We run robot-loaded grinding and turning cells in several plants and repair the tooling ourselves.
Grinding dust wears out our open grippers, so we need a sealed pneumatic three-jaw centric gripper for small round parts.

1. The three jaws move together, 6 mm each. At 6 bar with 20 mm fingers they close with 580 N and open with 640 N in total.
2. Friction alone carries a 2.9 kg part (coefficient 0.1, safety factor 2). At 6 bar, fingers may be up to 80 mm long, gripping from outside or inside. One jaw withstands a 1,100 N pull along the gripper's axis.
3. Our valves supply filtered air at 2 to 8 bar. It enters by two M5 ports on one side, or through the mounting face without hoses. A stroke takes about 0.03 s.
4. Grinding dust stays out of guides and drive.
5. Without fingers, the gripper fits a 110 mm circle, is at most 65 mm high and weighs at most 0.65 kg.
6. Robot side: three M5 screws on a 56 mm circle, midway between the jaws and put in from the finger side; two 4 mm dowels on a 55 mm circle, 80° to each side of one jaw.
7. Finger side: two M4 screws per jaw, 13 mm apart, with 6 mm centring sleeves. Our spring pusher has three 7 mm legs on a 35.2 mm circle, midway between the jaws, each held by an M3 cross screw.
8. It takes our stock switches: 8 mm inductive ones, and 22 mm long magnetic ones for 4 mm grooves. The magnetic ones go in with the gripper mounted.
9. Our fitters can change piston seals with hex keys, without disturbing the jaws.
10. We need 600 a year at a works cost of about 400 euros. The maker is a precision machine shop; it buys no form cutters for a single product, and its narrowest profile-grinding wheel is 2 mm wide.

# The design

## What the grip asks for

The payload agrees with the grip: 580 × 0.1 / 2 / 9.81 = 2.96 kg. Each jaw must give 193 N closing and 213 N opening. An 80 mm finger makes tipping the hard case for guides and finger joints.

The robot's bolt circle and the inductive switches limit the cylinder. A 5.2 mm hole at radius 28 reaches in to 25.4, so a 44 mm bore leaves 3.4 mm of wall there, and 2.2 mm beside the switches' 11.6 mm channels at radius 30. With a 12 mm rod, 6 bar gives 912 N opening and 845 N closing.

## Three jaws from one piston

| Option | At the brief's limits | Verdict |
|---|---|---|
| One piston, a wedge with three slanted hooks | 845 / tan 35° = 1,207 N before friction | chosen |
| One radial cylinder per jaw | 193 / 0.6 = 322 mm², a 20 mm bore before friction | three sets of seals, plus a linkage to keep step |
| One piston, three bell cranks | the same force at the same ratio | three more levers and pivots to wear |

The wedge angle trades force against height:

| Angle from the axis | Piston stroke | Result |
|---|---|---|
| 25° | 13.2 mm | cylinder and wedge room each grow 4.4 mm, to about 64.3 mm overall, 0.7 mm inside the limit |
| 35° | 8.8 mm | estimated 640 N closing and 680 N opening after friction |
| 45° | 6.2 mm | 845 N before friction; the same share of losses leaves about 450 N |

I take 35°, which reaches the force at 56 mm of height. The hooks pull as well as push, so the grip works from outside and inside. Their play costs each jaw 2 × 0.06 / cos 35° = 0.15 mm, so the piston travels 6.15 / tan 35° = 8.8 mm; 8.6 mm would leave the jaws 0.15 mm short.

## A piston folded round its bearing

The rod needs a seal and a 5.8 mm bush; a 6 mm one would come within 0.12 mm of the closed wedge. The seal and the lower part of the bush sit in a gland that hangs from the cylinder's ceiling, and the piston is dished 5.7 mm deep to pass round it. That depth is saved in height. The piston stops on the gland when open and on the bottom cover when closed, with 0.6 mm left under the hooks.

If one jaw meets the work alone, it pulls the wedge aside with an estimated 980 N. That puts about 23 MPa on the bush and 5 MPa on the piston's guide ring. If that jaw takes the whole closing force, its hook carries 845 / sin 35° = 1,473 N; over a neck of 3.6 × 7.9 mm this is 52 MPa.

## Guides that resist a long finger

Inside grip at 80 mm tips a jaw with 213 N × 94.6 mm = 20.2 N m about the guide's middle. When open, the shortest ribs have about 20 mm in the housing. Three ribs a side give 9.7 mm of bearing width, so the edge pressure is 6 × 20,200 / (20² × 9.7) = 31 MPa. One full pair of ribs, 3.7 mm wide in all, would see 82 MPa.

The wheel sets the pitch. At 4.4 mm the gap between rib roots is 2.3 mm, which a 2 mm wheel enters; at 3 mm it would be 0.9 mm. A tilted saw cuts the housing's grooves, so no form cutter is needed. The saw asks for a floor 2.3 mm below the jaw and a chamfered slot.

Hardened jaws slide directly in the hard-anodised housing. Separate steel rails would add pieces and fits, against the cost aim. The price is that each jaw is ground to its own guide, with 0.01 mm of play a flank, and numbered.

## Closing a slot that has to move

A fixed Y-shaped plate covers the slots. An intermediate jaw reaches through a window in it and carries the finger. It is separate from the base jaw because its 15 mm pad can't pass the 10.8 mm window. A sliding cover rides on its stem and overlaps the window by at least 1.55 mm at both ends of travel, less up to 0.2 mm of float. An O-ring under the pad presses it down. End caps close the guides and leave room for the jaws, which reach radius 41.

The plate's blends end at radius 13.9, just inside the pusher's legs.

## Air and switches inside the wall

The M5 ports lead to 2.5 mm ducts beside the bore, and two plugged M3 ports in the base allow hose-free supply. The larger side sweeps 13.3 cm³, so 0.03 s means 13,300 mm³ / 0.03 s / 4.9 mm² = 90 m/s in a duct. The passage from duct to cylinder is narrower, so a test must settle the time. An M5 purge port can feed the guide space.

Inductive switches stand under the arms in closed plastic plugs, 0.8 mm from adjustable cams. Two grooves with side slits take magnetic switches, which sense magnets in the piston. There are no internal cables or hoses.

## Materials and processes

| Piece | Material | Process and what it asks |
|---|---|---|
| Housing | 7075-T6 | turned from bar, milled, bored, hard anodised, honed |
| Bottom cover | 6061-T6 | turned, drilled, notched |
| Piston | 6061-T6 | turned in two chuckings |
| Wedge | 16MnCr5 | turned, milled, case-hardened; rod and hooks ground |
| Base jaws | 16MnCr5 | milled, case-hardened, ground; T-slots stay as milled, with 0.06 mm play a face |
| Switch cams | C45 | milled on the end of a bar |
| End caps | 6061-T6 | milled in three set-ups |
| Y-plate, sliding covers | DC01 | laser-cut, since 600 plates a year don't repay a stamping die; PTFE lacquer |
| Intermediate jaws | 7075-T6 | milled from flat bar |
| Sensor brackets | PA6-GF30 | moulded, 1,800 a year; 1° draft, 5° shut-offs |
| Sensor plugs | acetal | turned, window milled |
| Type plate | PET | die-cut |

Screws, seals, bush, guide ring, magnets and centring sleeves are bought; the bush is faced from 6 to 5.8 mm.

## Building it and getting back in

Rod seal and bush go in first. The wedge is held 5.5 mm above its open position while the jaws slide in; lowering it draws them onto its hooks. Piston, seals and bottom cover follow from below, then plugs, brackets, end caps and Y-plate. Covers, intermediate jaws and finger screws come last.

For a new piston seal, the fitter bleeds the held air, then takes off the gripper, six M3 screws and the piston's M5 screw. The jaws stay in. The rod seal needs a full strip, and caps and plate then need fresh flange sealant.

## Check against the brief

- **Stroke, 6 mm a jaw:** met; the wedge gives 6.15 mm, and the hooks' play takes 0.15 mm of it.
- **580 N and 640 N:** estimated 640 N and 680 N; to be tested.
- **2.9 kg:** follows from the grip with 20 mm fingers. Longer fingers lose more grip to friction in the guides, so expect less than 2.9 kg at 80 mm; to be tested. The loss must first be worked out, and the buyer asked whether such fingers must carry the full 2.9 kg; if so, the wedge needs a smaller angle.
- **80 mm fingers, outside grip:** to be tested. The intermediate jaw's foot sees 193 N × 86.7 mm = 16.7 N m. With 2.9 kN in each finger screw it would stay shut only to about 17.5 N m, so the screws are class 8.8 steel, tightened to 4 kN: 17.5 × 4 / 2.9 = 24 N m. They need a torque wrench, set to about 3 N m; longer screws for thick fingers must be of the same class.
- **80 mm fingers, inside grip:** to be tested. 213 N × 86.7 mm is 18.5 N m, more than screws at 2.9 kN would hold; the foot's 24 N m leaves 30% in hand. At 8 bar it would open with 78 mm fingers inside, so to keep the same 30% fingers must stay within about 65 mm outside and 58 mm inside.
- **1,100 N pull:** met; 1,100 / (6 × 2.07 × 20) = 4.4 MPa of shear at the rib roots and, with tilting, about 35 MPa of bending, against some 600 MPa at yield.
- **2 to 8 bar:** met at 8 bar for the cylinder, where the bottom cover's screws carry 212 N each and yield at 1,056 N even in the softest stainless class. The wall by the switch channels, 1.7 mm at the bore's mouth, sees 0.8 × 22.5 / 1.7 = 11 MPa of about 500 MPa. Smooth motion at 2 bar is to be tested.
- **M5 and hose-free supply:** met; for hose-free supply the M3 plugs come out, and two M5 plugs from the box close the side ports.
- **0.03 s:** to be tested with the check valves in place. The stops are undamped, so heavy fingers need throttled air.
- **Dust:** to be tested; the covers' overlap, 1.35 mm at worst, is the weak spot.
- **Size:** met; a 98.6 mm circle of 110 mm allowed, 55.6 mm of 65 mm high over the finger screws.
- **Mass:** met by estimate, 0.55 kg against 0.65 kg.
- **Robot, finger and pusher interfaces:** met, with circles of 56, 55 and 35.2 mm and finger screws 13 mm apart, but the heads of the robot's M5 screws cover the pusher's cross screws, so the pusher must be fitted first.
- **Switches:** both kinds fit. The magnetic ones go in from the side; the magnets' field is to be tested. The inductive ones go in through the mounting face, so the adapter needs an opening under each.
- **Piston seal change:** met; hex keys of 2, 3 and 4 mm do it, with the jaws left in their guides.
- **Volume and tooling limits:** tooling met; no form cutter is used, and the 2 mm wheel enters the 2.3 mm rib gaps. Whether the shop can fit 1,800 jaws a year to their guides must be worked out.
- **400 euros:** not costed; machining times and bought parts must be priced before release. Guides without rails, sawn grooves and laser-cut plates serve it; the check valves in the box add to it.

Two more points stay open. There is no spring, so the grip is lost with the air. Two piloted check valves come in the box and go in the hoses close to the gripper; each needs a bleed for servicing, which isn't specified yet; for hose-free supply the adapter must carry such valves. They hold the pressure when the supply fails, but their holding time has to be tested before release. A worn base jaw can't be swapped from stock, because its replacement must be ground to that housing. The buyer, who repairs in-house, must be asked whether the maker may do this; if not, jaws and guides must become interchangeable.

design.py (build123d, millimetres) builds the pieces and their assembly, and ends with product, the parts list, where each made piece names the folder of its shop programs. Its other words: bodies: what moves as one, the first standing still; joins: how the copies of a body hold; joints: a tree, each at 0 in the pose drawn; flexible: thin and springy; stops: copies that meet at the end of a range; couples: gears, screws, belts and cables; order: each copy with the way it comes from, and how far; show: about six seconds of the product at work; stands: false if it is held, hung or bolted down; mounted: what a wall, door or bench holds; yearly: how many are made in a year; spec: the ratings, loads, sizes and flows of such a product; aside: pushed off its place meanwhile; drives: what moves each axis; tools: tool points with their payload. Part 1 of 2:

FILE: design.py
"""Pneumatic three-jaw centric gripper, size 64, 6 mm a jaw, dust-tight. Drawn with the jaws open."""
import math

from build123d import *


# Heights are above the mounting face and radii from the central axis, unless a comment says otherwise.
# The housing's own +X runs along its first arm.
ARMS = (0, 120, 240)
FLANKS = (60, 180, 300)
PORT_FLANK = 180
HEADING = 90

# Metric threads: pitch, tap drill, clearance hole
PITCH = {2: 0.4, 2.5: 0.45, 3: 0.5, 4: 0.7, 5: 0.8}
TAP_DRILL = {2: 1.6, 2.5: 2.05, 3: 2.5, 4: 3.3, 5: 4.2}
CLEAR = {2: 2.2, 2.5: 2.7, 3: 3.4, 4: 4.3, 5: 5.3}
DRILL_POINT = 140
LEAD_IN = 0.3

# Drive: at 6 bar the piston closes with 845 N and opens with 912 N. Greased, the three jaws give about 640 and 680 N
# at 20 mm of finger; they are rated at 580 and 640 N. Both sides of the piston sweep 26 cm3 a double stroke.
JAW_STROKE = 6
WEDGE_ANGLE = 35  # from the central axis
SLOPE = math.tan(math.radians(WEDGE_ANGLE))
HOOK_PLAY = 0.06  # on each face of a hook, in the jaw's T-slot
HOOK_STROKE = JAW_STROKE + 2 * HOOK_PLAY / math.cos(math.radians(WEDGE_ANGLE))  # the jaws lose the play
PISTON_STROKE = HOOK_STROKE / SLOPE
BORE_D = 44  # fine-bored, hard anodised and honed to Ra 0.3
NOMINAL_BAR, MOST_BAR = 6, 8
STROKE_SECONDS = 0.03
GRIP_FORCE, SPREAD_FORCE, JAW_PULL, PAYLOAD_KG = 580, 640, 1100, 2.9
FINGER_L, LONGEST_FINGER = 20, 80

# Housing, outside
BASE_D, BASE_T, BASE_EDGE = 63, 3, 0.5
HEAD_D, HEAD_Z, TOP_Z = 76, 22, 43
LEDGE_R, LEDGE_Z, LEDGE_FILLET = 32, 29, 1
EDGE_BREAK, EDGE_ROUND = 0.3, 0.5  # on the edges that a hand meets
FLANK_R, FLANK_CHAMFER, CHAMFER_ANGLE = 28.8, 2, 30
CHAMFER_SLOPE = math.tan(math.radians(CHAMFER_ANGLE))
ARM_END_R = 36.5
MOUNT_R, MOUNT_D, MOUNT_POCKET_W = 28, 5.2, 10  # robot side: three M5 screws on a 56 circle
POCKET_EDGE = 0.2  # chamfer on the pocket's rim
MOUNT_SPOT_D, MOUNT_SPOT_DEPTH = 8.6, 0.15  # takes the head of an ISO 4762 M5
PUSHER_R, PUSHER_D, PUSHER_DEPTH = 17.6, 7, 16  # seats for a spring pusher
PUSHER_SCREW, PUSHER_SCREW_Z = 3, 33
LABEL_L, LABEL_W, LABEL_T, LABEL_GAP, LABEL_DEPTH = 20.2, 5.2, 0.2, 0.2, 0.3
LABEL_AT = (23.4, 14.2)  # out along the port flank, and across it
DOWEL_R, DOWEL_D, DOWEL_DEPTH, DOWEL_ANGLES = 27.5, 4, 6, (80, 280)  # robot side: 4 H7 for ISO 8734 pins
DOWEL_DRILL = (DOWEL_D - 0.2, DOWEL_DEPTH + 0.6)

# Multi-tooth guide
JAW_Z, JAW_CORE, JAW_OVER_RIBS = 29, 10, 14
RIB_TIP, RIB_ANGLE = 1, 15
RIB_FIRST, RIB_PITCH = 1.5, 4.4  # above the jaw's underside; the gaps take the grinding wheel
OVER_RIBS = (JAW_OVER_RIBS, JAW_OVER_RIBS, 12.6)  # the top pair is cut back, to leave 1 of wall round the centre screws
# The play holds as finished: each jaw is ground to its anodised guide and numbered to it.
# The flanks meet after 0.04 of side shift, so tips and core never touch.
FLANK_PLAY, SIDE_GAP = 0.01, 0.15
RIB_NOSE = 0.4  # chamfer on the inner end of each rib
FLOOR_GAP, SLOT_CHAMFER = 2.3, 0.8  # room for the tilted saw that stands in for a form cutter
SLOT_W = JAW_CORE + 2 * SIDE_GAP
SLOT_Z = JAW_Z - FLOOR_GAP
RIB_HEIGHTS = [RIB_FIRST + k * RIB_PITCH for k in range(len(OVER_RIBS))]

# Bottom cover. Its spigot pilots in the cylinder's mouth and carries an O-ring, squeezed by 23 %.
BORE_MOUTH_D = 45  # wider than the piston seal on its groove
SPIGOT_D, SPIGOT_Z = BORE_MOUTH_D - 0.1, 6.2  # the two coats take 0.06 of the play
COVER_SEAL_CORD, COVER_GROOVE_D, COVER_GROOVE_Z, COVER_GROOVE_W = 1.5, 42.7, 3.3, 1.9
HUB_ROOM_D, HUB_ROOM_Z = 26, 4  # its floor stops the piston
HEAD_ROOM_D, HEAD_ROOM_Z = 11, 1
COVER_SCREW, COVER_SCREW_L, COVER_SCREW_R, COVER_SINK_D = 3, 10, 27, 7.2
COVER_SCREW_ANGLES = [arm + side * 22 for arm in ARMS for side in (-1, 1)]

# Piston, from the underside of its hub. It is dished to pass round the gland, and runs on a guide ring.
PISTON_D, PISTON_H, PISTON_EDGE, PISTON_LAND = BORE_D - 0.3, 10.4, 0.3, 0.8
HUB_D, HUB_H, DISH_D, DISH_Z = 25, 2.5, 20, 4.7
GUIDE_RING, GUIDE_RING_GAP = (2.4, 1.55), 2  # PTFE and bronze, width and thickness
GUIDE_GROOVE_D, GUIDE_GROOVE_W, GUIDE_GROOVE_Z = 40.85, 2.5, HUB_H + PISTON_LAND
PISTON_RING = (39.34, 2.62)  # X-ring, bore and cord
PISTON_GROOVE_D, PISTON_GROOVE_W = 39.5, 3
PISTON_GROOVE_Z = PISTON_H - PISTON_LAND - PISTON_GROOVE_W
ROD_SEAT_Z, ROD_SEAT_EDGE = DISH_Z - 1.5, 0.2
PISTON_SCREW, PISTON_SCREW_L, PISTON_SCREW_HEAD = 5, 20, (9.5, 2.75)  # tightened to 6 kN
SCREW_SEAT_D, SCREW_SEAT_DEPTH = 10.5, 1
BONDED_SEAL = (5.7, 7.4, 10, 1)  # bore of the lip, bore and outside of the steel ring that takes the preload, thickness
PIN_D, PIN_L, PIN_R, PIN_IN_ROD = 1.5, 4, 4.2, 3
PIN_ROOM = (1.7, 1.2)  # in the piston, which slips over the pin
MAGNET_D, MAGNET_H, MAGNET_R, MAGNET_PLAY = 6, 3, 16.3, 0.1
PISTON_Z = HUB_ROOM_Z + PISTON_STROKE

# Housing, inside. A gland hangs from the cylinder's ceiling; it holds the rod's seal and bush, and stops the piston.
# One jaw that meets the work alone pulls the wedge aside with 980 N: 23 MPa on the bush, 5 MPa on the guide ring.
CEILING_Z, CHAMBER_D = 23.7, 15
GLAND_D, GLAND_Z, GLAND_LIP = 19, PISTON_Z + DISH_Z, 0.8
BUSH_BORE, BUSH_D, BUSH_L = 12, 14, 5.8  # wrapped bush to ISO 3547, faced to clear the wedge, in a bare H7 seat
ROD_HOLE_D = BUSH_BORE + 0.25  # the lips beside the seal stand clear of the rod
ROD_RING = (11.8, 1.8)  # X-ring, bore and cord
ROD_GROOVE_D, ROD_GROOVE_W, ROD_GROOVE_Z = 15.05, 2.1, GLAND_Z + GLAND_LIP
BUSH_Z = ROD_GROOVE_Z + ROD_GROOVE_W + GLAND_LIP
MOUTH_LEAD, BORE_LEAD_Z, BORE_LEAD = (0.4, 0.7), 7.1, 0.9  # 30 degree lead-ins for the cover's seal and the piston's

# Wedge, from the underside of its hooks
ROD_D, ROD_L, ROD_LEAD = BUSH_BORE - 0.03, 20.1, (0.35, 0.6)  # f7
ROD_SCREW_IN = PISTON_SCREW_L - (ROD_SEAT_Z - SCREW_SEAT_DEPTH) - BONDED_SEAL[3]
ROD_FREE_L = 9  # counterbored, so that the screw stretches over 12 mm
WEDGE_H, WEDGE_FILLET = 6.5, 4.5
HOOK_R, HOOK_TIP_R = 17.5, 16.8  # where the hook's face meets the underside, and its blunted tip
HOOK_W, HOOK_T, NECK_W, LIP_ROOM = 7.5, 2.5, 3.6, 2.6
HOOK_EDGE, HOOK_EDGE_L = 0.4, 4  # lead-in along both sides of its lower end
WEDGE_Z = PISTON_Z + ROD_SEAT_Z + ROD_L

# Air: M5 ports for push-in fittings with 4 mm of thread and a sealing ring; A opens, B closes
PORT_A, PORT_B = PORT_FLANK - 15, PORT_FLANK + 15
PORT_Z, PORT_THREAD, PORT_SPOT_D, PORT_SPOT_R = 11, 5, 8, 31
PORT_SPOT_WALL = 0.1  # above it the spot face's rim is chamfered
PORT_THREAD_L, PORT_DEPTH = 5.2, 7
DUCT_R, DUCT_D = 26.2, 2.5  # drilled from below
DUCT_RING, DUCT_SEAT_D, DUCT_SEAT_DEPTH = (3, 1), 5, 0.75  # an O-ring seals the foot of each duct on the cover
CRESCENT_D, CRESCENT_R, CRESCENT_H = 12, 19.9, 1.2  # from each duct to its end of the bore
CRESCENT_TOP_Z = {PORT_A: BORE_LEAD_Z, PORT_B: CEILING_Z}
DIRECT_THREAD, DIRECT_PLUG_L, DIRECT_RING = 3, 3, (3, 1.5)  # hose-free ports in the base
DIRECT_SEAT_D, DIRECT_SEAT_DEPTH, DIRECT_HOLE_D = 5.7, 1.2, 3.2
DIRECT_A_R = 18  # A goes straight through the cover, B on into its duct
PURGE_FLANK, PURGE_ACROSS, PURGE_Z, PURGE_PLUG_L = 300, -12, 25.5, 4
PURGE_DUCT_D, PURGE_DUCT_L, PURGE_DUCT_Z = 2.5, 22, 26.3

# M8 inductive switches stand under the arms, each in a hollow plug that keeps the guide sealed. The plug stops on a
# shoulder, and the switch on the plug's thin end: 0.8 from the cam, 2.6 from the jaw.
SENSOR_R, SWITCH_D = 30, 8
PLUG_D, PLUG_Z, PLUG_PLAY = 11, 2, 0.1
PLUG_NOSE_D, PLUG_STOP_Z, PLUG_TOP_Z, PLUG_END_T = 9.4, 25.2, 26.9, 0.5
PLUG_RING_CORD, PLUG_GROOVE_D, PLUG_GROOVE_Z, PLUG_GROOVE_W = 1, 9.5, 23, 1.3
SENSOR_HOLE_D = PLUG_D + PLUG_PLAY
# The plug's O-ring passes up the channel free; a cone with a rounded edge, to ISO 3601-2, leads it into the hole
CHANNEL_D, SEAL_LEAD_ANGLE, SEAL_LEAD_ROUND = 11.6, 20, 1
SEAL_LEAD_Z = HEAD_Z + (CHANNEL_D - SENSOR_HOLE_D) / 2 / math.tan(math.radians(SEAL_LEAD_ANGLE))
LIP_R = (SENSOR_R ** 2 + (BASE_D / 2) ** 2 - (CHANNEL_D / 2) ** 2) / (2 * SENSOR_R)  # where the channel leaves the cylinder
LIP_Y = math.sqrt((BASE_D / 2) ** 2 - LIP_R ** 2)
PLUG_BACK_D, PLUG_BACK_Z = CHANNEL_D - PLUG_PLAY, (12.5, 21.5)  # behind the bracket the plug bears on the channel
BRACKET_SEAT_R, BRACKET_PINCH, BRACKET_R = 29, 0.35, 36.7
BRACKET_Z, BRACKET_W, BRACKET_H, BRACKET_DRAFT = 12, 22.5, 9.6, 1
SHUT_OFF_ANGLE = 5  # the lean of the switch's seat, where the mould's halves shut on each other
BRACKET_SCREW, BRACKET_SCREW_L, BRACKET_SCREW_Y = 2.5, 10, 7.8
BRACKET_HOLE_D, BRACKET_HEAD_D, BRACKET_HEAD_DEPTH = 2.9, 5, 2.2  # the head has more play than the shank
BRACKET_SCREW_Z = (BRACKET_Z + HEAD_Z) / 2

# Two 4 mm C-slots run up through the ledges at the back. A drop-in magnetic switch, 22 long, goes in through the slit
# with the gripper mounted, tip down and lead up: from z 4 to 26 it reads closed, from 13 to 35 open, at about 5 mT.
KEYHOLE_R, KEYHOLE_ACROSS = 26, {60: -11.3, 300: 11.3}  # out along each flank, and across it
KEYHOLE_D, KEYHOLE_SLIT, KEYHOLE_Z = 4.2, 3, 36.5
KEYHOLE_SLIT_R, KEYHOLE_SLIT_Z = 25, 39  # the slit runs on, as a way out for the lead
SLIT_CHAMFER_R = 3  # the slit's chamfers end so far short of each step
MAGNET_ANGLES = [flank + math.degrees(math.atan2(across, KEYHOLE_R)) for flank, across in KEYHOLE_ACROSS.items()]

# Base jaw: x from midway between its finger screws, z from its underside
JAW_R = 30
FINGER_PITCH, FINGER_SCREW, FINGER_SCREW_L = 13, 4, 16  # finger side: two M4 with 6 mm centring sleeves
FINGER_X = (-FINGER_PITCH / 2, FINGER_PITCH / 2)
JAW_INNER, JAW_OUTER, JAW_H = -19.4, 11, 13.8
JAW_STEP_X, JAW_STEP_H = -16.2, 11.5  # at assembly the step meets the hook's tip, with the slot right under it
T_SLOT_W, THROAT_W, LIP_T = 7.8, 4.4, 2  # the slot stays as milled; the hook's play takes up the quench
JAW_HOOK_X = HOOK_R + (WEDGE_Z - JAW_Z) * SLOPE - JAW_R  # where the hook's face crosses the jaw's underside
JAW_THREAD_DEPTH, JAW_DRILL_DEPTH = 8.3, 9.4
SLEEVE_D, SLEEVE_L, SLEEVE_SEAT_D, JAW_SEAT_DEPTH = 5.98, 4, 6, 2

# Switch cam: it slides in a T-slot and stands out under the jaw. Its spindle draws it up to 4 mm outward, against a
# lock screw, so that one of its two edges can meet the switch anywhere in the stroke
CAM_L, CAM_W, CAM_NECK_W, CAM_OUT = 4, 7, 5.6, 1.8
CAM_SLOT_X, CAM_SLOT_H, CAM_SLOT_CORNER, CAM_LEDGE_T = (-6, 8.3), 3.6, 3, 0.7
CAM_ENTRY_X, CAM_ENTRY_CORNER = -0.2, 1.6  # the ledges stop short here, where the cam is laid in
CAM_GAP, CAM_PLAY = 0.1, 0.025  # at its sides; above and below its head
CAM_SCREW, CAM_SCREW_Y, CAM_SCREW_Z, SPINDLE_L, CAM_LOCK_L = 2, 1.65, 1.8, 12, 8
CAM_TOP, CAM_SHOULDER = CAM_SLOT_H - CAM_PLAY - CAM_SCREW_Z, CAM_LEDGE_T + CAM_PLAY - CAM_SCREW_Z  # from its screws
CAM_BOTTOM = -CAM_OUT - CAM_SCREW_Z

# End cap
TIP_R, CAP_W, CAP_Z, CAP_CHAMFER = 48, 22.4, 24, 1
CAP_ROOM_R, CAP_ROOM_W, CAP_ROOM_Z, CAP_ROOM_CORNER = 41.6, 14.6, 27.5, 2.75
CAP_RECESS_R, CAP_RECESS = 44.4, (9.4, 5.4)  # for the cam's screws
CAP_SCREW, CAP_SCREW_L, CAP_SCREW_Y, CAP_SCREW_Z = 2.5, 16, 8.6, 25.9
CAP_NOTCH_R, CAP_NOTCH_Y, CAP_NOTCH_Z, CAP_NOTCH_CORNER = 45, 5.8, 28.7, 2.6
CAP_PLUG, CAP_PLUG_L, CAP_PLUG_SUNK = 2.5, 3, 0.2  # they shut the way to the cam's two screws

# Y-plate and sliding covers
PLATE_T, PLATE_W, PLATE_FILLET, PLATE_GAP = 2, 18.5, 21, 0.25
PLATE_TOP_Z = TOP_Z + PLATE_T
CENTRE_SCREW, CENTRE_SCREW_L, CENTRE_SCREW_R = 2.5, 5, 10
CENTRE_HEAD_D, CENTRE_SINK_D = 4.7, 5.5
TIP_SCREW, TIP_SCREW_L, TIP_SCREW_R, TIP_SCREW_Y, TIP_SINK_D = 2, 6, 45, 5, 4.9
SINK_HEAD_D = {2: 4.48, 3: 6.72}  # ISO 10642
SLIDER_L, SLIDER_W, SLIDER_T, SLIDER_CORNER = 37.8, 17.5, 1.5, 3
STEM_GAP, WINDOW_GAP = 0.2, 0.4

# Intermediate jaw
PAD_L, PAD_W, PAD_CORNER, PAD_EDGE, PAD_TOP_Z = 23.6, 15, 5.5, 0.4, 49.5
COVER_RING_CORD, COVER_RING_ROOM = 1, 0.85  # the lacquer on plate and cover takes 0.06 more
PAD_T = PAD_TOP_Z - COVER_RING_ROOM - SLIDER_T - PLATE_TOP_Z
# The stem stands on the jaw's whole width: its foot stays shut up to 24 N m, at 4 kN in each finger screw
STEM_L, STEM_W, STEM_CORNER, STEM_EDGE = 21.6, JAW_CORE, 2, 0.2
STEM_Z = JAW_Z + JAW_H
STEM_SEAT_DEPTH, PAD_SEAT_DEPTH = 2.2, 2.8
WASHER, WASHER_SPLIT = (4.1, 7.6, 0.9), 0.3  # DIN 127 B
WASHER_Z = PAD_TOP_Z - PAD_SEAT_DEPTH + SLEEVE_L

ON_FLOOR = (Align.CENTER, Align.CENTER, Align.MIN)
HANGING = (Align.CENTER, Align.CENTER, Align.MAX)


def polar(radius, angle, across=0):
    """The point that lies radius out along a direction, and across to its left."""
    c, s = math.cos(math.radians(angle)), math.sin(math.radians(angle))
    return radius * c - across * s, radius * s + across * c


DIRECT_A, DIRECT_B = polar(DIRECT_A_R, PORT_A), polar(DUCT_R, PORT_B)


def facing(angle, radius, across, z):
    """A place whose +Z points outward along a direction."""
    return Rot(0, 0, angle) * Pos(radius, across, z) * Rot(0, 90, 0)


def paired(radius, across, z):
    """Two places on each arm, one to either side, whose +Z points outward."""
    return [facing(arm, radius, side * across, z) for arm in ARMS for side in (-1, 1)]


def below(x, y, z):
    """A place whose +Z points down."""
    return Pos(x, y, z) * Rot(180, 0, 0)


def hook_face(x):
    """The hook's face through (x, 0, 0): +Z is its outward normal, +X runs down the slope."""
    return Pos(x, 0, 0) * Rot(0, 90 - WEDGE_ANGLE, 0)


def point_length(d):
    return d / 2 / math.tan(math.radians(DRILL_POINT / 2))


def tap_depths(size, screw_depth):
    """Depth of thread and of tap drill for a screw that goes in so far."""
    return screw_depth + 1.5 * PITCH[size], screw_depth + 3 * PITCH[size] + 0.1


def turned(points):
    """A solid of revolution about Z from (radius, z) corners."""
    with BuildPart() as solid:
        with BuildSketch(Plane.XZ):
            with BuildLine():
                Polyline(*points, close=True)
            make_face()
        revolve(axis=Axis.Z)
    return solid.part


def hole(*steps, mouth=0, point=True):
    """The room of a hole down from z = 0: (diameter, depth) steps, a 45 degree mouth, a drill's point."""
    points, top = [(0, 0), (steps[0][0] / 2 + mouth, 0)], mouth
    for d, depth in steps:
        points += [(d / 2, -top)] * bool(top) + [(d / 2, -depth)]
        top = depth
    return turned(points + [(0, -top - point * point_length(steps[-1][0]))])


def tapped(size, screw_depth):
    thread, drill = tap_depths(size, screw_depth)
    return hole((size, thread), (TAP_DRILL[size], drill))


def countersunk(size, sink_d, depth):
    return hole((CLEAR[size], depth), mouth=(sink_d - CLEAR[size]) / 2, point=False)


def rib_half(y, play=0):
    """Half the thickness of a guide rib, y from the jaw's middle."""
    return RIB_TIP / 2 + (JAW_OVER_RIBS / 2 - y) * math.tan(math.radians(RIB_ANGLE)) + play


def guide_section(bottom, top, gap=0, play=0):
    """Corners (y, z) of a jaw's section, or of its guide: gap at tips and core, play on the flanks."""
    root = JAW_CORE / 2 + gap
    side = [(root, bottom)]
    for z, over in zip(RIB_HEIGHTS, OVER_RIBS):
        tip = over / 2 + gap
        side += [(root, z - rib_half(root, play)), (tip, z - rib_half(tip, play)),
                 (tip, z + rib_half(tip, play)), (root, z + rib_half(root, play))]
    side.append((root, top))
    return side + [(-y, z) for y, z in reversed(side)]


def y_shape(width, reach, radius):
    """Three arms of one width, blended where they meet."""
    with BuildSketch() as outline:
        with PolarLocations(reach / 2, len(ARMS)):
            Rectangle(reach, width)
        fillet(outline.vertices().sort_by_distance((0, 0, 0))[:len(ARMS)], radius)
    return outline.sketch


def stem_outline(gap=0, travel=0):
    """The stem of an intermediate jaw, or an opening that it moves in."""
    with BuildSketch() as outline:
        RectangleRounded(STEM_L + travel + 2 * gap, STEM_W + 2 * gap, STEM_CORNER + gap)
    return outline.sketch


def keyhole():
    """A groove for a magnetic switch, on a flank that faces +X."""
    with BuildPart() as cut:
        with Locations((KEYHOLE_R, 0, 0)):
            Cylinder(KEYHOLE_D / 2, KEYHOLE_Z, align=ON_FLOOR)
        with BuildSketch(Plane.YZ.offset(KEYHOLE_SLIT_R)):
            SlotOverall(2 * KEYHOLE_SLIT_Z, KEYHOLE_SLIT, rotation=90)
        extrude(amount=HEAD_D / 2 - KEYHOLE_SLIT_R)
    return cut.part


KEYHOLES = [Rot(0, 0, flank) * Pos(0, across) for flank, across in KEYHOLE_ACROSS.items()]


def slit_chamfers(across):
    """The vees that break a slit's edges on cylinder, flat and flank: radius and across of the root, first and last height."""
    half = KEYHOLE_SLIT / 2
    right, left = (math.sqrt((BASE_D / 2) ** 2 - y ** 2) for y in (across - half, across + half))
    sunk = half + EDGE_BREAK
    return [((right + left) / 2 - sunk, across + (right - left) / 2, 0, HEAD_Z - SLIT_CHAMFER_R - EDGE_BREAK),
            (LEDGE_R - sunk, across, HEAD_Z - half, LEDGE_Z + half),
            (FLANK_R - sunk, across, LEDGE_Z + SLIT_CHAMFER_R + EDGE_BREAK, KEYHOLE_SLIT_Z - half)]


def vee(length):
    """A 90 degree groove with round ends, open toward +Z: its root runs from the origin along -X."""
    with BuildPart() as cut:
        with BuildSketch(Plane.YZ):
            Polygon((0, 0), (SLIT_CHAMFER_R, SLIT_CHAMFER_R), (-SLIT_CHAMFER_R, SLIT_CHAMFER_R), align=None)
        extrude(amount=-length)
        with Locations((0, 0), (-length, 0)):
            Cone(0, SLIT_CHAMFER_R, SLIT_CHAMFER_R, align=ON_FLOOR)
    return cut.part


def groove(outside_d, root_d, z, width):
    """Corners (radius, z) of a seal's groove, upward."""
    return [(outside_d / 2, z), (root_d / 2, z), (root_d / 2, z + width), (outside_d / 2, z + width)]


def mouth_section(flare):
    """Corners (y, z) of a guide whose walls stand back by flare."""
    return guide_section(-FLOOR_GAP - flare, TOP_Z - JAW_Z, SIDE_GAP + flare,
                         FLANK_PLAY + flare / math.cos(math.radians(RIB_ANGLE)))


def flank_cut():
    """What one flank takes off the round head: flat, ledge, wall, chamfer and the mounting pocket."""
    outside = HEAD_D / 2 + 1
    with BuildPart() as cut:
        with BuildSketch(Plane.XY.offset(LEDGE_Z)) as plan:
            with Locations((FLANK_R, 0)):
                Rectangle(2 * MOUNT_POCKET_W, HEAD_D, align=(Align.MIN, Align.CENTER))
            with Locations((MOUNT_R + MOUNT_POCKET_W / 2, 0)):
                SlotCenterToCenter(MOUNT_POCKET_W, MOUNT_POCKET_W)
            fillet([plan.vertices().sort_by_distance((FLANK_R, side * MOUNT_POCKET_W / 2, 0))[0] for side in (-1, 1)], EDGE_ROUND)
        extrude(amount=TOP_Z - LEDGE_Z)
        fillet(cut.edges().group_by(Axis.Z)[0], LEDGE_FILLET)
        with BuildSketch(Plane.XZ):
            with BuildLine():
                Polyline((outside, HEAD_Z), (outside, TOP_Z), (FLANK_R - FLANK_CHAMFER, TOP_Z),
                         (FLANK_R + FLANK_CHAMFER, TOP_Z - 2 * FLANK_CHAMFER / CHAMFER_SLOPE),
                         (LEDGE_R - EDGE_BREAK, LEDGE_Z), (LEDGE_R, LEDGE_Z - EDGE_BREAK),
                         (LEDGE_R, HEAD_Z + EDGE_BREAK), (LEDGE_R - EDGE_BREAK, HEAD_Z), close=True)
            make_face()
        extrude(amount=HEAD_D / 2, both=True)
        with Locations((MOUNT_R, 0, TOP_Z)):
            Cone(MOUNT_POCKET_W / 2, MOUNT_POCKET_W / 2 + POCKET_EDGE, POCKET_EDGE, align=HANGING)
    return cut.part


def plug_room():
    """The way of a sensor plug: channel, lead-in, the hole that its O-ring seals in, and the step for its nose."""
    channel, seat, nose = CHANNEL_D / 2, SENSOR_HOLE_D / 2, (PLUG_NOSE_D + PLUG_PLAY) / 2
    with BuildPart() as room:
        with BuildSketch(Plane.XZ) as section:
            with BuildLine():
                Polyline((0, 0), (channel, 0), (channel, HEAD_Z), (seat, SEAL_LEAD_Z), (seat, PLUG_STOP_Z),
                         (nose, PLUG_STOP_Z), (nose, SLOT_Z), (0, SLOT_Z), close=True)
            make_face()
            fillet(section.vertices().sort_by_distance((seat, SEAL_LEAD_Z, 0))[0], SEAL_LEAD_ROUND)
        revolve(axis=Axis.Z)
    return room.part


def arm_cut():
    """What one arm takes out of the housing: end face, guide, the bracket's seat and the plug's way with its broken lips."""
    across, outside = Plane((0, 0, JAW_Z), x_dir=(0, 1, 0), z_dir=(1, 0, 0)), HEAD_D / 2 + 1
    with BuildPart() as cut:
        with BuildSketch(across):
            Polygon(*mouth_section(0), align=None)
            with Locations((0, TOP_Z - JAW_Z)):
                Trapezoid(SLOT_W + 2 * SLOT_CHAMFER, SLOT_CHAMFER / CHAMFER_SLOPE, 90 - CHAMFER_ANGLE,
                          align=(Align.CENTER, Align.MIN), rotation=180)
        extrude(amount=HEAD_D / 2)
        with BuildSketch(Plane((ARM_END_R, 0, JAW_Z), x_dir=(0, -1, 0), z_dir=(-1, 0, 0))):
            Polygon(*mouth_section(LEAD_IN), align=None)
        extrude(amount=2 * LEAD_IN, taper=45)
        with BuildSketch(Plane.XZ):
            Polygon((outside, HEAD_Z), (outside, TOP_Z), (ARM_END_R, TOP_Z), (ARM_END_R, HEAD_Z + EDGE_BREAK),
                    (ARM_END_R - EDGE_BREAK, HEAD_Z), align=None)
        extrude(amount=HEAD_D / 4, both=True)
        with Locations((BRACKET_SEAT_R, 0, BRACKET_Z)):
            Box(SENSOR_HOLE_D, HEAD_D / 2, HEAD_Z - BRACKET_Z, align=(Align.MIN, Align.CENTER, Align.MIN))
        with Locations((SENSOR_R, 0, 0)):
            add(plug_room())
        with BuildSketch():
            with Locations((LIP_R - EDGE_BREAK - LIP_Y, 0)):
                Polygon((0, 0), (2 * LIP_Y, -2 * LIP_Y), (2 * LIP_Y, 2 * LIP_Y), align=None)
        extrude(amount=BRACKET_Z)
    return cut.part


# How far each screw goes into the piece that it holds to
CENTRE_SCREW_Z = PLATE_TOP_Z - (CENTRE_SINK_D - CENTRE_HEAD_D) / 2
TIP_SCREW_Z = PLATE_TOP_Z - (TIP_SINK_D - SINK_HEAD_D[TIP_SCREW]) / 2
COVER_SCREW_Z = (COVER_SINK_D - SINK_HEAD_D[COVER_SCREW]) / 2
CENTRE_SCREW_IN = CENTRE_SCREW_L - (CENTRE_SCREW_Z - TOP_Z)
TIP_SCREW_IN = TIP_SCREW_L - (TIP_SCREW_Z - TOP_Z)
COVER_SCREW_IN = COVER_SCREW_L + COVER_SCREW_Z - BASE_T
CAP_SCREW_IN = CAP_SCREW_L - (CAP_NOTCH_R - ARM_END_R)
BRACKET_SCREW_IN = BRACKET_SCREW_L - (BRACKET_R - BRACKET_HEAD_DEPTH - BRACKET_SEAT_R)
DUCT_TOP_Z = {PORT_A: PORT_Z, PORT_B: CEILING_Z - 0.6}


def make_housing():
    with BuildPart() as housing:
        # Turned body with the wedge's chamber, the seats for bush and rod seal in the gland, and the cylinder
        add(turned([(BORE_MOUTH_D / 2 + MOUTH_LEAD[0], BASE_T), (BASE_D / 2 - LEAD_IN, BASE_T), (BASE_D / 2, BASE_T + LEAD_IN),
                    (BASE_D / 2, HEAD_Z), (HEAD_D / 2 - EDGE_BREAK, HEAD_Z), (HEAD_D / 2, HEAD_Z + EDGE_BREAK),
                    (HEAD_D / 2, TOP_Z), (CHAMBER_D / 2, TOP_Z), (CHAMBER_D / 2, SLOT_Z),
                    (BUSH_D / 2 + LEAD_IN, SLOT_Z), (BUSH_D / 2, SLOT_Z - LEAD_IN), (BUSH_D / 2, BUSH_Z), (ROD_HOLE_D / 2, BUSH_Z),
                    *groove(ROD_HOLE_D, ROD_GROOVE_D, ROD_GROOVE_Z, ROD_GROOVE_W)[::-1],
                    (ROD_HOLE_D / 2, GLAND_Z), (GLAND_D / 2, GLAND_Z), (GLAND_D / 2, CEILING_Z), (BORE_D / 2, CEILING_Z),
                    (BORE_D / 2, BORE_LEAD_Z + BORE_LEAD), (BORE_MOUTH_D / 2, BORE_LEAD_Z),
                    (BORE_MOUTH_D / 2, BASE_T + MOUTH_LEAD[1])]))
        with PolarLocations(0, len(FLANKS), FLANKS[0]):
            add(flank_cut(), mode=Mode.SUBTRACT)
        with PolarLocations(0, len(ARMS)):
            add(arm_cut(), mode=Mode.SUBTRACT)

        # Holes from the finger side
        with Locations(*[(*polar(MOUNT_R, flank), LEDGE_Z) for flank in FLANKS]):
            add(hole((MOUNT_SPOT_D, MOUNT_SPOT_DEPTH), (MOUNT_D, LEDGE_Z)), mode=Mode.SUBTRACT)
        with Locations(*[(*polar(PUSHER_R, flank), TOP_Z) for flank in FLANKS]):
            add(hole((PUSHER_D, PUSHER_DEPTH), mouth=LEAD_IN / 2), mode=Mode.SUBTRACT)
        with Locations(*[(*polar(CENTRE_SCREW_R, flank), TOP_Z) for flank in FLANKS]):
            add(tapped(CENTRE_SCREW, CENTRE_SCREW_IN), mode=Mode.SUBTRACT)
        with BuildSketch(Plane.XY.offset(TOP_Z)):
            with Locations(polar(LABEL_AT[0], PORT_FLANK, LABEL_AT[1])):
                SlotOverall(LABEL_L + 2 * LABEL_GAP, LABEL_W + 2 * LABEL_GAP, rotation=PORT_FLANK + 90)
        extrude(amount=-LABEL_DEPTH, mode=Mode.SUBTRACT)

        # Holes in the flanks and arm ends
        with Locations(*[facing(flank, MOUNT_R, 0, PUSHER_SCREW_Z) for flank in FLANKS]):
            Cylinder(PUSHER_SCREW / 2, MOUNT_R - PUSHER_R, align=HANGING, mode=Mode.SUBTRACT)
        with Locations(*paired(ARM_END_R, CAP_SCREW_Y, CAP_SCREW_Z)):
            add(tapped(CAP_SCREW, CAP_SCREW_IN), mode=Mode.SUBTRACT)
        with Locations(*paired(BRACKET_SEAT_R, BRACKET_SCREW_Y, BRACKET_SCREW_Z)):
            add(tapped(BRACKET_SCREW, BRACKET_SCREW_IN), mode=Mode.SUBTRACT)

        # Underside: switch grooves with their chamfers, cover screws, dowel holes
        with Locations(*KEYHOLES):
            add(keyhole(), mode=Mode.SUBTRACT)
        for flank, across in KEYHOLE_ACROSS.items():
            for radius, y, first, last in slit_chamfers(across):
                with Locations(facing(flank, radius, y, first)):
                    add(vee(last - first), mode=Mode.SUBTRACT)
        with Locations(*[below(*polar(COVER_SCREW_R, angle), BASE_T) for angle in COVER_SCREW_ANGLES]):
            add(tapped(COVER_SCREW, COVER_SCREW_IN), mode=Mode.SUBTRACT)
        with Locations(*[below(*polar(DOWEL_R, angle), BASE_T) for angle in DOWEL_ANGLES]):
            add(hole((DOWEL_D, DOWEL_DEPTH), DOWEL_DRILL, mouth=LEAD_IN), mode=Mode.SUBTRACT)

        # Air passages
        for port in (PORT_A, PORT_B):
            with Locations(facing(port, PORT_SPOT_R, 0, PORT_Z)):
                with Locations((0, 0, 1)):
                    add(hole((PORT_SPOT_D, 1), mouth=1 - PORT_SPOT_WALL, point=False), mode=Mode.SUBTRACT)
                add(hole((PORT_THREAD, PORT_THREAD_L), (TAP_DRILL[PORT_THREAD], PORT_DEPTH), mouth=LEAD_IN / 2),
                    mode=Mode.SUBTRACT)
            with Locations(below(*polar(DUCT_R, port), BASE_T)):
                add(hole((DUCT_SEAT_D, DUCT_SEAT_DEPTH), (DUCT_D, DUCT_TOP_Z[port] - BASE_T)), mode=Mode.SUBTRACT)
            with Locations((*polar(CRESCENT_R, port), CRESCENT_TOP_Z[port])):
                Cylinder(CRESCENT_D / 2, CRESCENT_H, align=HANGING, mode=Mode.SUBTRACT)
        with Locations(below(*DIRECT_B, BASE_T + DUCT_SEAT_DEPTH)):
            add(tapped(DIRECT_THREAD, DIRECT_PLUG_L), mode=Mode.SUBTRACT)
        with Locations(facing(PURGE_FLANK, LEDGE_R, PURGE_ACROSS, PURGE_Z)):
            add(tapped(PORT_THREAD, PURGE_PLUG_L), mode=Mode.SUBTRACT)
        with Locations(facing(PURGE_FLANK, LEDGE_R, PURGE_ACROSS, PURGE_DUCT_Z)):
            add(hole((PURGE_DUCT_D, PURGE_DUCT_L)), mode=Mode.SUBTRACT)
    return housing.part


def make_bottom_cover():
    with BuildPart() as cover:
        add(turned([(0, 0), (BASE_D / 2 - BASE_EDGE, 0), (BASE_D / 2, BASE_EDGE), (BASE_D / 2, BASE_T),
                    (SPIGOT_D / 2, BASE_T), *groove(SPIGOT_D, COVER_GROOVE_D, COVER_GROOVE_Z, COVER_GROOVE_W),
                    (SPIGOT_D / 2, SPIGOT_Z - LEAD_IN), (SPIGOT_D / 2 - LEAD_IN, SPIGOT_Z),
                    (HUB_ROOM_D / 2, SPIGOT_Z), (HUB_ROOM_D / 2, HUB_ROOM_Z),
                    (HEAD_ROOM_D / 2, HUB_ROOM_Z), (HEAD_ROOM_D / 2, HEAD_ROOM_Z), (0, HEAD_ROOM_Z)]))
        with BuildSketch():
            with PolarLocations(MOUNT_R, len(FLANKS), FLANKS[0]):
                Circle(MOUNT_D / 2)
            with PolarLocations(SENSOR_R, len(ARMS)):
                Circle(CHANNEL_D / 2)
            with Locations(*[polar(DOWEL_R, angle) for angle in DOWEL_ANGLES]):
                Circle(CLEAR[DOWEL_D] / 2)
            with Locations(DIRECT_A):
                Circle(DIRECT_THREAD / 2)
            with Locations(DIRECT_B):
                Circle(DIRECT_HOLE_D / 2)
        extrude(amount=SPIGOT_Z, mode=Mode.SUBTRACT)
        with Locations(*KEYHOLES):
            add(keyhole(), mode=Mode.SUBTRACT)
        with Locations(*[below(*polar(COVER_SCREW_R, angle), 0) for angle in COVER_SCREW_ANGLES]):
            add(countersunk(COVER_SCREW, COVER_SINK_D, BASE_T), mode=Mode.SUBTRACT)
        with Locations(DIRECT_A, DIRECT_B):
            Cylinder(DIRECT_SEAT_D / 2, DIRECT_SEAT_DEPTH, align=ON_FLOOR, mode=Mode.SUBTRACT)
    return cover.part


def make_piston():
    rim, seat = PISTON_D / 2, BUSH_BORE / 2
    with BuildPart() as piston:
        add(turned([(CLEAR[PISTON_SCREW] / 2, SCREW_SEAT_DEPTH), (SCREW_SEAT_D / 2, SCREW_SEAT_DEPTH), (SCREW_SEAT_D / 2, 0),
                    (HUB_D / 2 - PISTON_EDGE, 0), (HUB_D / 2, PISTON_EDGE), (HUB_D / 2, HUB_H),
                    (rim - PISTON_EDGE, HUB_H), (rim, HUB_H + PISTON_EDGE),
                    *groove(PISTON_D, GUIDE_GROOVE_D, GUIDE_GROOVE_Z, GUIDE_GROOVE_W),
                    *groove(PISTON_D, PISTON_GROOVE_D, PISTON_GROOVE_Z, PISTON_GROOVE_W),
                    (rim, PISTON_H - PISTON_EDGE), (rim - PISTON_EDGE, PISTON_H),
                    (DISH_D / 2 + PISTON_EDGE, PISTON_H), (DISH_D / 2, PISTON_H - PISTON_EDGE), (DISH_D / 2, DISH_Z),
                    (seat + ROD_SEAT_EDGE, DISH_Z), (seat, DISH_Z - ROD_SEAT_EDGE),
                    (seat, ROD_SEAT_Z), (CLEAR[PISTON_SCREW] / 2, ROD_SEAT_Z)]))
        with Locations(*[(*polar(MAGNET_R, angle), HUB_H) for angle in MAGNET_ANGLES]):
            Cylinder((MAGNET_D + MAGNET_PLAY) / 2, MAGNET_H, align=ON_FLOOR, mode=Mode.SUBTRACT)
        with Locations((PIN_R, 0, ROD_SEAT_Z)):
            add(hole(PIN_ROOM, point=False), mode=Mode.SUBTRACT)
    return piston.part


def make_wedge():
    """Three slanted T-hooks on the piston rod."""
    with BuildPart() as wedge:
        extrude(y_shape(HOOK_W, HOOK_TIP_R, WEDGE_FILLET), amount=WEDGE_H)
        for arm in ARMS:
            with Locations(Rot(0, 0, arm) * hook_face(HOOK_R)):
                Box(4 * WEDGE_H, 2 * HOOK_W, WEDGE_H, align=ON_FLOOR, mode=Mode.SUBTRACT)
                with Locations(*[(0, side * (NECK_W + HOOK_W) / 2, -HOOK_T) for side in (-1, 1)]):
                    Box(4 * WEDGE_H, HOOK_W, LIP_ROOM, align=HANGING, mode=Mode.SUBTRACT)
            with Locations(*[Rot(0, 0, arm) * Pos(HOOK_TIP_R, side * HOOK_W / 2) * Rot(45, 0, 0) for side in (-1, 1)]):
                Box(HOOK_EDGE_L, *[HOOK_EDGE * math.sqrt(2)] * 2, align=(Align.MAX, Align.CENTER, Align.CENTER), mode=Mode.SUBTRACT)
        add(turned([(0, 0), (ROD_D / 2, 0), (ROD_D / 2, ROD_LEAD[1] - ROD_L), (ROD_D / 2 - ROD_LEAD[0], -ROD_L), (0, -ROD_L)]))
        with Locations(below(0, 0, -ROD_L)):
            add(hole((CLEAR[PISTON_SCREW], ROD_FREE_L)), mode=Mode.SUBTRACT)
            add(tapped(PISTON_SCREW, ROD_SCREW_IN), mode=Mode.SUBTRACT)
        with Locations(below(PIN_R, 0, -ROD_L)):
            add(hole((PIN_D, PIN_IN_ROD)), mode=Mode.SUBTRACT)
    return wedge.part


def rib_nose(y, height):
    """Where the upper flank of a rib runs out on the jaw's inner end, y from the middle."""
    z = height + rib_half(abs(y))
    slant = JAW_HOOK_X - (HOOK_T + HOOK_PLAY + LIP_T) / math.cos(math.radians(WEDGE_ANGLE)) - z * SLOPE
    return max(slant, JAW_INNER), y, z


def make_base_jaw():
    lip = -HOOK_T - HOOK_PLAY
    with BuildPart() as jaw:
        with BuildSketch(Plane.YZ.offset(JAW_INNER)):
            Polygon(*guide_section(0, JAW_H), align=None)
        extrude(amount=JAW_OUTER - JAW_INNER)
        chamfer(jaw.edges().group_by(Axis.X)[-1], LEAD_IN)
        with Locations((JAW_STEP_X, 0, JAW_STEP_H)):
            Box(JAW_H, JAW_OVER_RIBS, JAW_H, align=(Align.MAX, Align.CENTER, Align.MIN), mode=Mode.SUBTRACT)

        # Slanted end with the T-slot for the hook
        with Locations(hook_face(JAW_HOOK_X)):
            with Locations((0, 0, HOOK_PLAY)):
                Box(4 * JAW_H, T_SLOT_W, HOOK_PLAY - lip, align=HANGING, mode=Mode.SUBTRACT)
                Box(4 * JAW_H, THROAT_W, JAW_H, align=HANGING, mode=Mode.SUBTRACT)
            with Locations((0, 0, lip - LIP_T)):
                Box(4 * JAW_H, 2 * JAW_OVER_RIBS, JAW_H, align=HANGING, mode=Mode.SUBTRACT)
        noses = [rib_nose(side * (JAW_CORE + JAW_OVER_RIBS) / 4, height) for height in RIB_HEIGHTS for side in (-1, 1)]
        chamfer([jaw.edges().sort_by_distance(nose)[0] for nose in noses], RIB_NOSE)

        # Sleeve seats and finger threads
        with Locations(*[(x, 0, JAW_H) for x in FINGER_X]):
            add(hole((SLEEVE_SEAT_D, JAW_SEAT_DEPTH), (FINGER_SCREW, JAW_THREAD_DEPTH),
                     (TAP_DRILL[FINGER_SCREW], JAW_DRILL_DEPTH), mouth=LEAD_IN, point=False), mode=Mode.SUBTRACT)

        # T-slot for the switch cam, its entry, and the holes for its spindle and its lock screw
        start, end = CAM_SLOT_X
        for z, stop, width, corner in ((0, end, CAM_NECK_W, CAM_ENTRY_CORNER), (CAM_LEDGE_T, end, CAM_W, CAM_SLOT_CORNER),
                                       (0, CAM_ENTRY_X, CAM_W, CAM_ENTRY_CORNER)):
            with BuildSketch(Plane.XY.offset(z)):
                with Locations(((start + stop) / 2, 0)):
                    RectangleRounded(stop - start, width + 2 * CAM_GAP, corner)
            extrude(amount=CAM_SLOT_H - z, mode=Mode.SUBTRACT)
        for y, d in ((-CAM_SCREW_Y, CLEAR[CAM_SCREW]), (CAM_SCREW_Y, CAM_SCREW)):
            with Locations(facing(0, JAW_OUTER, y, CAM_SCREW_Z)):
                Cylinder(d / 2, JAW_OUTER - CAM_L, align=HANGING, mode=Mode.SUBTRACT)
    return jaw.part


def cam_section():
    """Corners (y, z) of the switch cam, clockwise."""
    side = [(CAM_W / 2, CAM_TOP), (CAM_W / 2, CAM_SHOULDER), (CAM_NECK_W / 2, CAM_SHOULDER), (CAM_NECK_W / 2, CAM_BOTTOM)]
    return side + [(-y, z) for y, z in reversed(side)]


def make_switch_cam():
    with BuildPart() as cam:
        with BuildSketch(Plane.YZ):
            Polygon(*cam_section()[::-1], align=None)
        extrude(amount=CAM_L / 2, both=True)
        with Locations(facing(0, 0, -CAM_SCREW_Y, 0)):
            Cylinder(CAM_SCREW / 2, CAM_L, mode=Mode.SUBTRACT)
    return cam.part


def make_end_cap():
    """x from the face that lies on the housing, z from the cap's underside."""
    length, height = TIP_R - ARM_END_R, PLATE_TOP_Z - CAP_Z
    with BuildPart() as cap:
        Box(length, CAP_W, height, align=(Align.MIN, Align.CENTER, Align.MIN))
        chamfer(cap.edges().filter_by(Axis.X).group_by(Axis.Z)[-1], CAP_CHAMFER)
        with Locations((0, 0, height)):
            Box(2 * length, PLATE_W + 2 * PLATE_GAP, PLATE_T, align=HANGING, mode=Mode.SUBTRACT)
        with BuildSketch(Plane.YZ):
            with Locations((0, CAP_ROOM_Z - CAP_Z)):
                RectangleRounded(CAP_ROOM_W, 2 * height, CAP_ROOM_CORNER, align=(Align.CENTER, Align.MIN))
        extrude(amount=CAP_ROOM_R - ARM_END_R, mode=Mode.SUBTRACT)
        with BuildSketch(Plane.YZ):
            with Locations((0, JAW_Z + CAM_SCREW_Z - CAP_Z)):
                SlotOverall(*CAP_RECESS)
        extrude(amount=CAP_RECESS_R - ARM_END_R, mode=Mode.SUBTRACT)
        with BuildSketch(Plane.YZ.offset(length)):
            with Locations(*[(side * (CAP_NOTCH_Y + CAP_W / 2), CAP_NOTCH_Z - CAP_Z) for side in (-1, 1)]):
                RectangleRounded(CAP_W, height, CAP_NOTCH_CORNER, align=(Align.CENTER, Align.MAX))
        extrude(amount=CAP_NOTCH_R - TIP_R, mode=Mode.SUBTRACT)
        with BuildSketch(Plane.YZ):
            with Locations(*[(side * CAP_SCREW_Y, CAP_SCREW_Z - CAP_Z) for side in (-1, 1)]):
                Circle(CLEAR[CAP_SCREW] / 2)
            with Locations(*[(side * CAM_SCREW_Y, JAW_Z + CAM_SCREW_Z - CAP_Z) for side in (-1, 1)]):
                Circle(CAP_PLUG / 2)
        extrude(amount=length, mode=Mode.SUBTRACT)
        with Locations(*[(TIP_SCREW_R - ARM_END_R, side * TIP_SCREW_Y, TOP_Z - CAP_Z) for side in (-1, 1)]):
            add(tapped(TIP_SCREW, TIP_SCREW_IN), mode=Mode.SUBTRACT)
    return cap.part


CENTRE_SCREWS = [polar(CENTRE_SCREW_R, flank) for flank in FLANKS]
TIP_SCREWS = [polar(TIP_SCREW_R, arm, side * TIP_SCREW_Y) for arm in ARMS for side in (-1, 1)]


def y_plate_shape():
    with BuildSketch() as shape:
        add(y_shape(PLATE_W, TIP_R, PLATE_FILLET))
        with PolarLocations(JAW_R - JAW_STROKE / 2, len(ARMS)):
            add(stem_outline(WINDOW_GAP, JAW_STROKE), mode=Mode.SUBTRACT)
    return shape.sketch

def make_y_plate():
    with BuildPart() as plate:
        extrude(y_plate_shape(), amount=PLATE_T)
        with Locations(*[(*at, PLATE_T) for at in CENTRE_SCREWS]):
            add(countersunk(CENTRE_SCREW, CENTRE_SINK_D, PLATE_T), mode=Mode.SUBTRACT)
        with Locations(*[(*at, PLATE_T) for at in TIP_SCREWS]):
            add(countersunk(TIP_SCREW, TIP_SINK_D, PLATE_T), mode=Mode.SUBTRACT)
    return plate.part


def make_sliding_cover():
    with BuildPart() as cover:
        with BuildSketch():
            RectangleRounded(SLIDER_L, SLIDER_W, SLIDER_CORNER)
            add(stem_outline(STEM_GAP), mode=Mode.SUBTRACT)
        extrude(amount=SLIDER_T)
    return cover.part


def make_intermediate_jaw():
    height = PAD_TOP_Z - STEM_Z
    with BuildPart() as jaw:
        extrude(stem_outline(), amount=height - PAD_T)
        chamfer(jaw.edges().group_by(Axis.Z)[0], STEM_EDGE)
        with BuildSketch(Plane.XY.offset(height - PAD_T)):
            RectangleRounded(PAD_L, PAD_W, PAD_CORNER)
        extrude(amount=PAD_T)
        chamfer(jaw.edges().group_by(Axis.Z)[-1], PAD_EDGE)
        with Locations(*[(x, 0, height) for x in FINGER_X]):
            add(hole((SLEEVE_SEAT_D, PAD_SEAT_DEPTH), (CLEAR[FINGER_SCREW], height), mouth=LEAD_IN), mode=Mode.SUBTRACT)
        with Locations(*[below(x, 0, 0) for x in FINGER_X]):
            add(hole((SLEEVE_SEAT_D, STEM_SEAT_DEPTH), mouth=LEAD_IN, point=False), mode=Mode.SUBTRACT)
    return jaw.part


BRACKET_T = BRACKET_R - BRACKET_SEAT_R


def switch_seat():
    """The section of the bracket's seat for a switch: an arc that runs out in two leaning flanks."""
    sensor_z, half = SENSOR_R - BRACKET_SEAT_R - BRACKET_PINCH, SWITCH_D / 2
    y, rise = polar(half, SHUT_OFF_ANGLE)
    z = sensor_z + rise
    foot = y + z * math.tan(math.radians(SHUT_OFF_ANGLE))
    with BuildSketch(Plane.YZ) as section:
        with BuildLine():
            Polyline((-y, z), (-foot, 0), (foot, 0), (y, z))
            ThreePointArc((y, z), (0, sensor_z + half), (-y, z))
        make_face()
    return section.sketch


def make_sensor_bracket():
    """Locks the sensor plug and, through its window, pinches a switch: z outward from the housing, y across the arm."""
    with BuildPart() as bracket:
        with BuildSketch():
            Rectangle(BRACKET_H, BRACKET_W)
        extrude(amount=BRACKET_T, taper=BRACKET_DRAFT)
        extrude(switch_seat(), amount=BRACKET_H, both=True, mode=Mode.SUBTRACT)
        with Locations(*[(0, side * BRACKET_SCREW_Y, BRACKET_T) for side in (-1, 1)]):
            CounterBoreHole(BRACKET_HOLE_D / 2, BRACKET_HEAD_D / 2, BRACKET_HEAD_DEPTH)
    return bracket.part


def make_sensor_plug():
    """A tube with a closed nose and a window for the bracket: z from the mounting face, x outward."""
    outside, nose, bore = PLUG_D / 2, PLUG_NOSE_D / 2, (SWITCH_D + PLUG_PLAY) / 2
    back, (low, high) = PLUG_BACK_D / 2, PLUG_BACK_Z
    with BuildPart() as plug:
        add(turned([(0, PLUG_TOP_Z - PLUG_END_T), (bore, PLUG_TOP_Z - PLUG_END_T), (bore, PLUG_Z + LEAD_IN),
                    (bore + LEAD_IN, PLUG_Z), (outside - LEAD_IN, PLUG_Z), (outside, PLUG_Z + LEAD_IN),
                    (outside, low), (back, low + back - outside), (back, high - back + outside), (outside, high),
                    *groove(PLUG_D, PLUG_GROOVE_D, PLUG_GROOVE_Z, PLUG_GROOVE_W),
                    (outside, PLUG_STOP_Z - LEAD_IN), (outside - LEAD_IN, PLUG_STOP_Z), (nose, PLUG_STOP_Z),
                    (nose, PLUG_TOP_Z - LEAD_IN), (nose - LEAD_IN, PLUG_TOP_Z), (0, PLUG_TOP_Z)]))
        with Locations((BRACKET_SEAT_R - SENSOR_R, 0, BRACKET_SCREW_Z)):
            Box(PLUG_D, CHANNEL_D, BRACKET_H + 2 * PLUG_PLAY, align=(Align.MIN, Align.CENTER, Align.CENTER), mode=Mode.SUBTRACT)
    return plug.part


def make_type_plate():
    with BuildPart() as plate:
        with BuildSketch():
            SlotOverall(LABEL_L, LABEL_W)
        extrude(amount=LABEL_T)
    return plate.part


# Bought parts

def screw(corners, key, top, socket_depth):
    with BuildPart() as part:
        add(turned(corners))
        with BuildSketch(Plane.XY.offset(top)):
            RegularPolygon(key / 2, 6, major_radius=False)
        extrude(amount=-socket_depth, mode=Mode.SUBTRACT)
    return part.part


def shank(d, length):
    return [(d / 2, 0.12 * d - length), (0.38 * d, -length), (0, -length)]


def cap_screw(d, length, head_d, head_h, key):
    edge = 0.1 * d
    return screw([(0, head_h), (head_d / 2 - edge, head_h), (head_d / 2, head_h - edge), (head_d / 2, 0), (d / 2, 0),
                  *shank(d, length)], key, head_h, 0.55 * head_h)


def sunk_screw(d, length, head_d, key):
    return screw([(0, 0), (head_d / 2, 0), (d / 2, (d - head_d) / 2), *shank(d, length)], key, 0, 0.44 * d)


def set_screw(d, length, key):
    return screw([(0, 0), (d / 2, 0), *shank(d, length)], key, 0, 0.39 * length)


def ring(bore, outside, height, edge=0):
    with BuildPart() as part:
        Cylinder(outside / 2, height, align=ON_FLOOR)
        if edge:
            chamfer(part.edges().filter_by(GeomType.CIRCLE), edge)
        if bore:
            Cylinder(bore / 2, height, align=ON_FLOOR, mode=Mode.SUBTRACT)
    return part.part


def x_ring(middle_d, cord):
    """Four-lobed seal at its free section."""
    lobe = 0.21 * cord
    with BuildPart() as part:
        with BuildSketch(Plane.XZ):
            with Locations((middle_d / 2, 0)):
                Rectangle(0.75 * cord, 0.75 * cord)
                with GridLocations(cord - 2 * lobe, cord - 2 * lobe, 2, 2):
                    Circle(lobe)
        revolve(axis=Axis.Z)
    return part.part


def make_finger_screw():
    return cap_screw(FINGER_SCREW, FINGER_SCREW_L, 7, 4, 3)


def make_cap_screw():
    return cap_screw(CAP_SCREW, CAP_SCREW_L, 4.5, 2.5, 2)


def make_bracket_screw():
    return cap_screw(BRACKET_SCREW, BRACKET_SCREW_L, 4.5, 2.5, 2)


def make_cam_spindle():
    return cap_screw(CAM_SCREW, SPINDLE_L, 3.8, 2, 1.5)


def make_piston_screw():
    rim, height = PISTON_SCREW_HEAD[0] / 2, PISTON_SCREW_HEAD[1]
    return screw([(0, height), (0.4 * rim, height), (0.9 * rim, 0.4 * height), (rim, 0.15 * height), (rim, 0),
                  (PISTON_SCREW / 2, 0), *shank(PISTON_SCREW, PISTON_SCREW_L)], 3, height, 0.55 * height)


def make_centre_screw():
    return sunk_screw(CENTRE_SCREW, CENTRE_SCREW_L, CENTRE_HEAD_D, 1.5)


def make_tip_screw():
    return sunk_screw(TIP_SCREW, TIP_SCREW_L, SINK_HEAD_D[TIP_SCREW], 1.3)


def make_cover_screw():
    return sunk_screw(COVER_SCREW, COVER_SCREW_L, SINK_HEAD_D[COVER_SCREW], 2)


def make_cam_lock_screw():
    return set_screw(CAM_SCREW, CAM_LOCK_L, 0.9)


def make_cap_plug():
    return set_screw(CAP_PLUG, CAP_PLUG_L, 1.3)


def make_port_plug():
    return set_screw(DIRECT_THREAD, DIRECT_PLUG_L, 1.5)


def make_purge_plug():
    return set_screw(PORT_THREAD, PURGE_PLUG_L, 2.5)


def make_washer():
    """A spring washer, pressed flat."""
    with BuildPart() as washer:
        add(ring(*WASHER))
        fillet(washer.edges().filter_by(GeomType.CIRCLE).group_by(SortBy.RADIUS)[-1], LEAD_IN)
        with Locations(Pos(0, 0, WASHER[2] / 2) * Rot(30, 0, 0)):
            Box(WASHER[1], WASHER_SPLIT, 4 * WASHER[2], align=(Align.MIN, Align.CENTER, Align.CENTER), mode=Mode.SUBTRACT)
    return washer.part


def make_centring_sleeve():
    return ring(CLEAR[FINGER_SCREW], SLEEVE_D, SLEEVE_L, 0.2)


def make_bonded_seal_ring():
    return ring(*BONDED_SEAL[1:])


def make_bonded_seal_lip():
    """It stands 0.15 proud of its steel ring on both sides, until the screw is tightened."""
    bore, root, thickness = BONDED_SEAL[0] / 2, BONDED_SEAL[1] / 2, BONDED_SEAL[3]
    side = [(bore, 0.3), (bore + 0.2, -0.15), (bore + 0.4, -0.15), (root, 0)]
    return turned(side + [(r, thickness - z) for r, z in reversed(side)])


def make_rod_bush():
    return ring(BUSH_BORE, BUSH_D, BUSH_L, LEAD_IN)


def make_guide_ring():
    """A strip laid round the piston; the air passes its gap."""
    width, thickness = GUIDE_RING
    with BuildPart() as strip:
        add(ring(GUIDE_GROOVE_D, GUIDE_GROOVE_D + 2 * thickness, width))
        Box(BORE_D, GUIDE_RING_GAP, width, align=(Align.MIN, Align.CENTER, Align.MIN), mode=Mode.SUBTRACT)
    return strip.part


def make_piston_pin():
    return ring(PIN_D - 0.6, PIN_D, PIN_L, 0.15)


def make_magnet():
    return ring(0, MAGNET_D, MAGNET_H, 0.15)


def make_piston_seal():
    return x_ring((PISTON_GROOVE_D + BORE_D) / 2, PISTON_RING[1])


def make_rod_seal():
    return x_ring((ROD_GROOVE_D + ROD_D) / 2, ROD_RING[1])


def o_ring(middle_d, cord):
    with BuildPart() as seal:
        Torus(middle_d / 2, cord / 2)
    return seal.part


def make_port_ring():
    return o_ring(sum(DIRECT_RING), DIRECT_RING[1])


def make_duct_ring():
    return o_ring(sum(DUCT_RING), DUCT_RING[1])


def make_cover_seal():
    return o_ring((COVER_GROOVE_D + BORE_MOUTH_D) / 2, COVER_SEAL_CORD)


def make_plug_ring():
    return o_ring((PLUG_GROOVE_D + SENSOR_HOLE_D) / 2, PLUG_RING_CORD)


def make_cover_ring():
    """An O-ring stretched round the stem of the intermediate jaw; it presses the sliding cover onto the Y-plate."""
    with BuildPart() as seal:
        path = stem_outline(COVER_RING_CORD / 2).wire()
        with BuildSketch(Plane(path @ 0, z_dir=path % 0)):
            Circle(COVER_RING_CORD / 2)
        sweep(path=path)
    return seal.part


if __name__ == "__main__":
    frame = Rot(0, 0, HEADING)
    arms = [frame * Rot(0, 0, arm) for arm in ARMS]
    jaws = [arm * Pos(JAW_R, 0, 0) for arm in arms]
    fingers = [jaw * Pos(x, 0, 0) for jaw in jaws for x in FINGER_X]
    piston = frame * Pos(0, 0, PISTON_Z)
    cam_z = JAW_Z + CAM_SCREW_Z
    cover_screws = [below(*polar(COVER_SCREW_R, angle), COVER_SCREW_Z) for angle in COVER_SCREW_ANGLES]
    port_plugs = [below(*DIRECT_A, BASE_T), below(*DIRECT_B, BASE_T + DUCT_SEAT_DEPTH)]
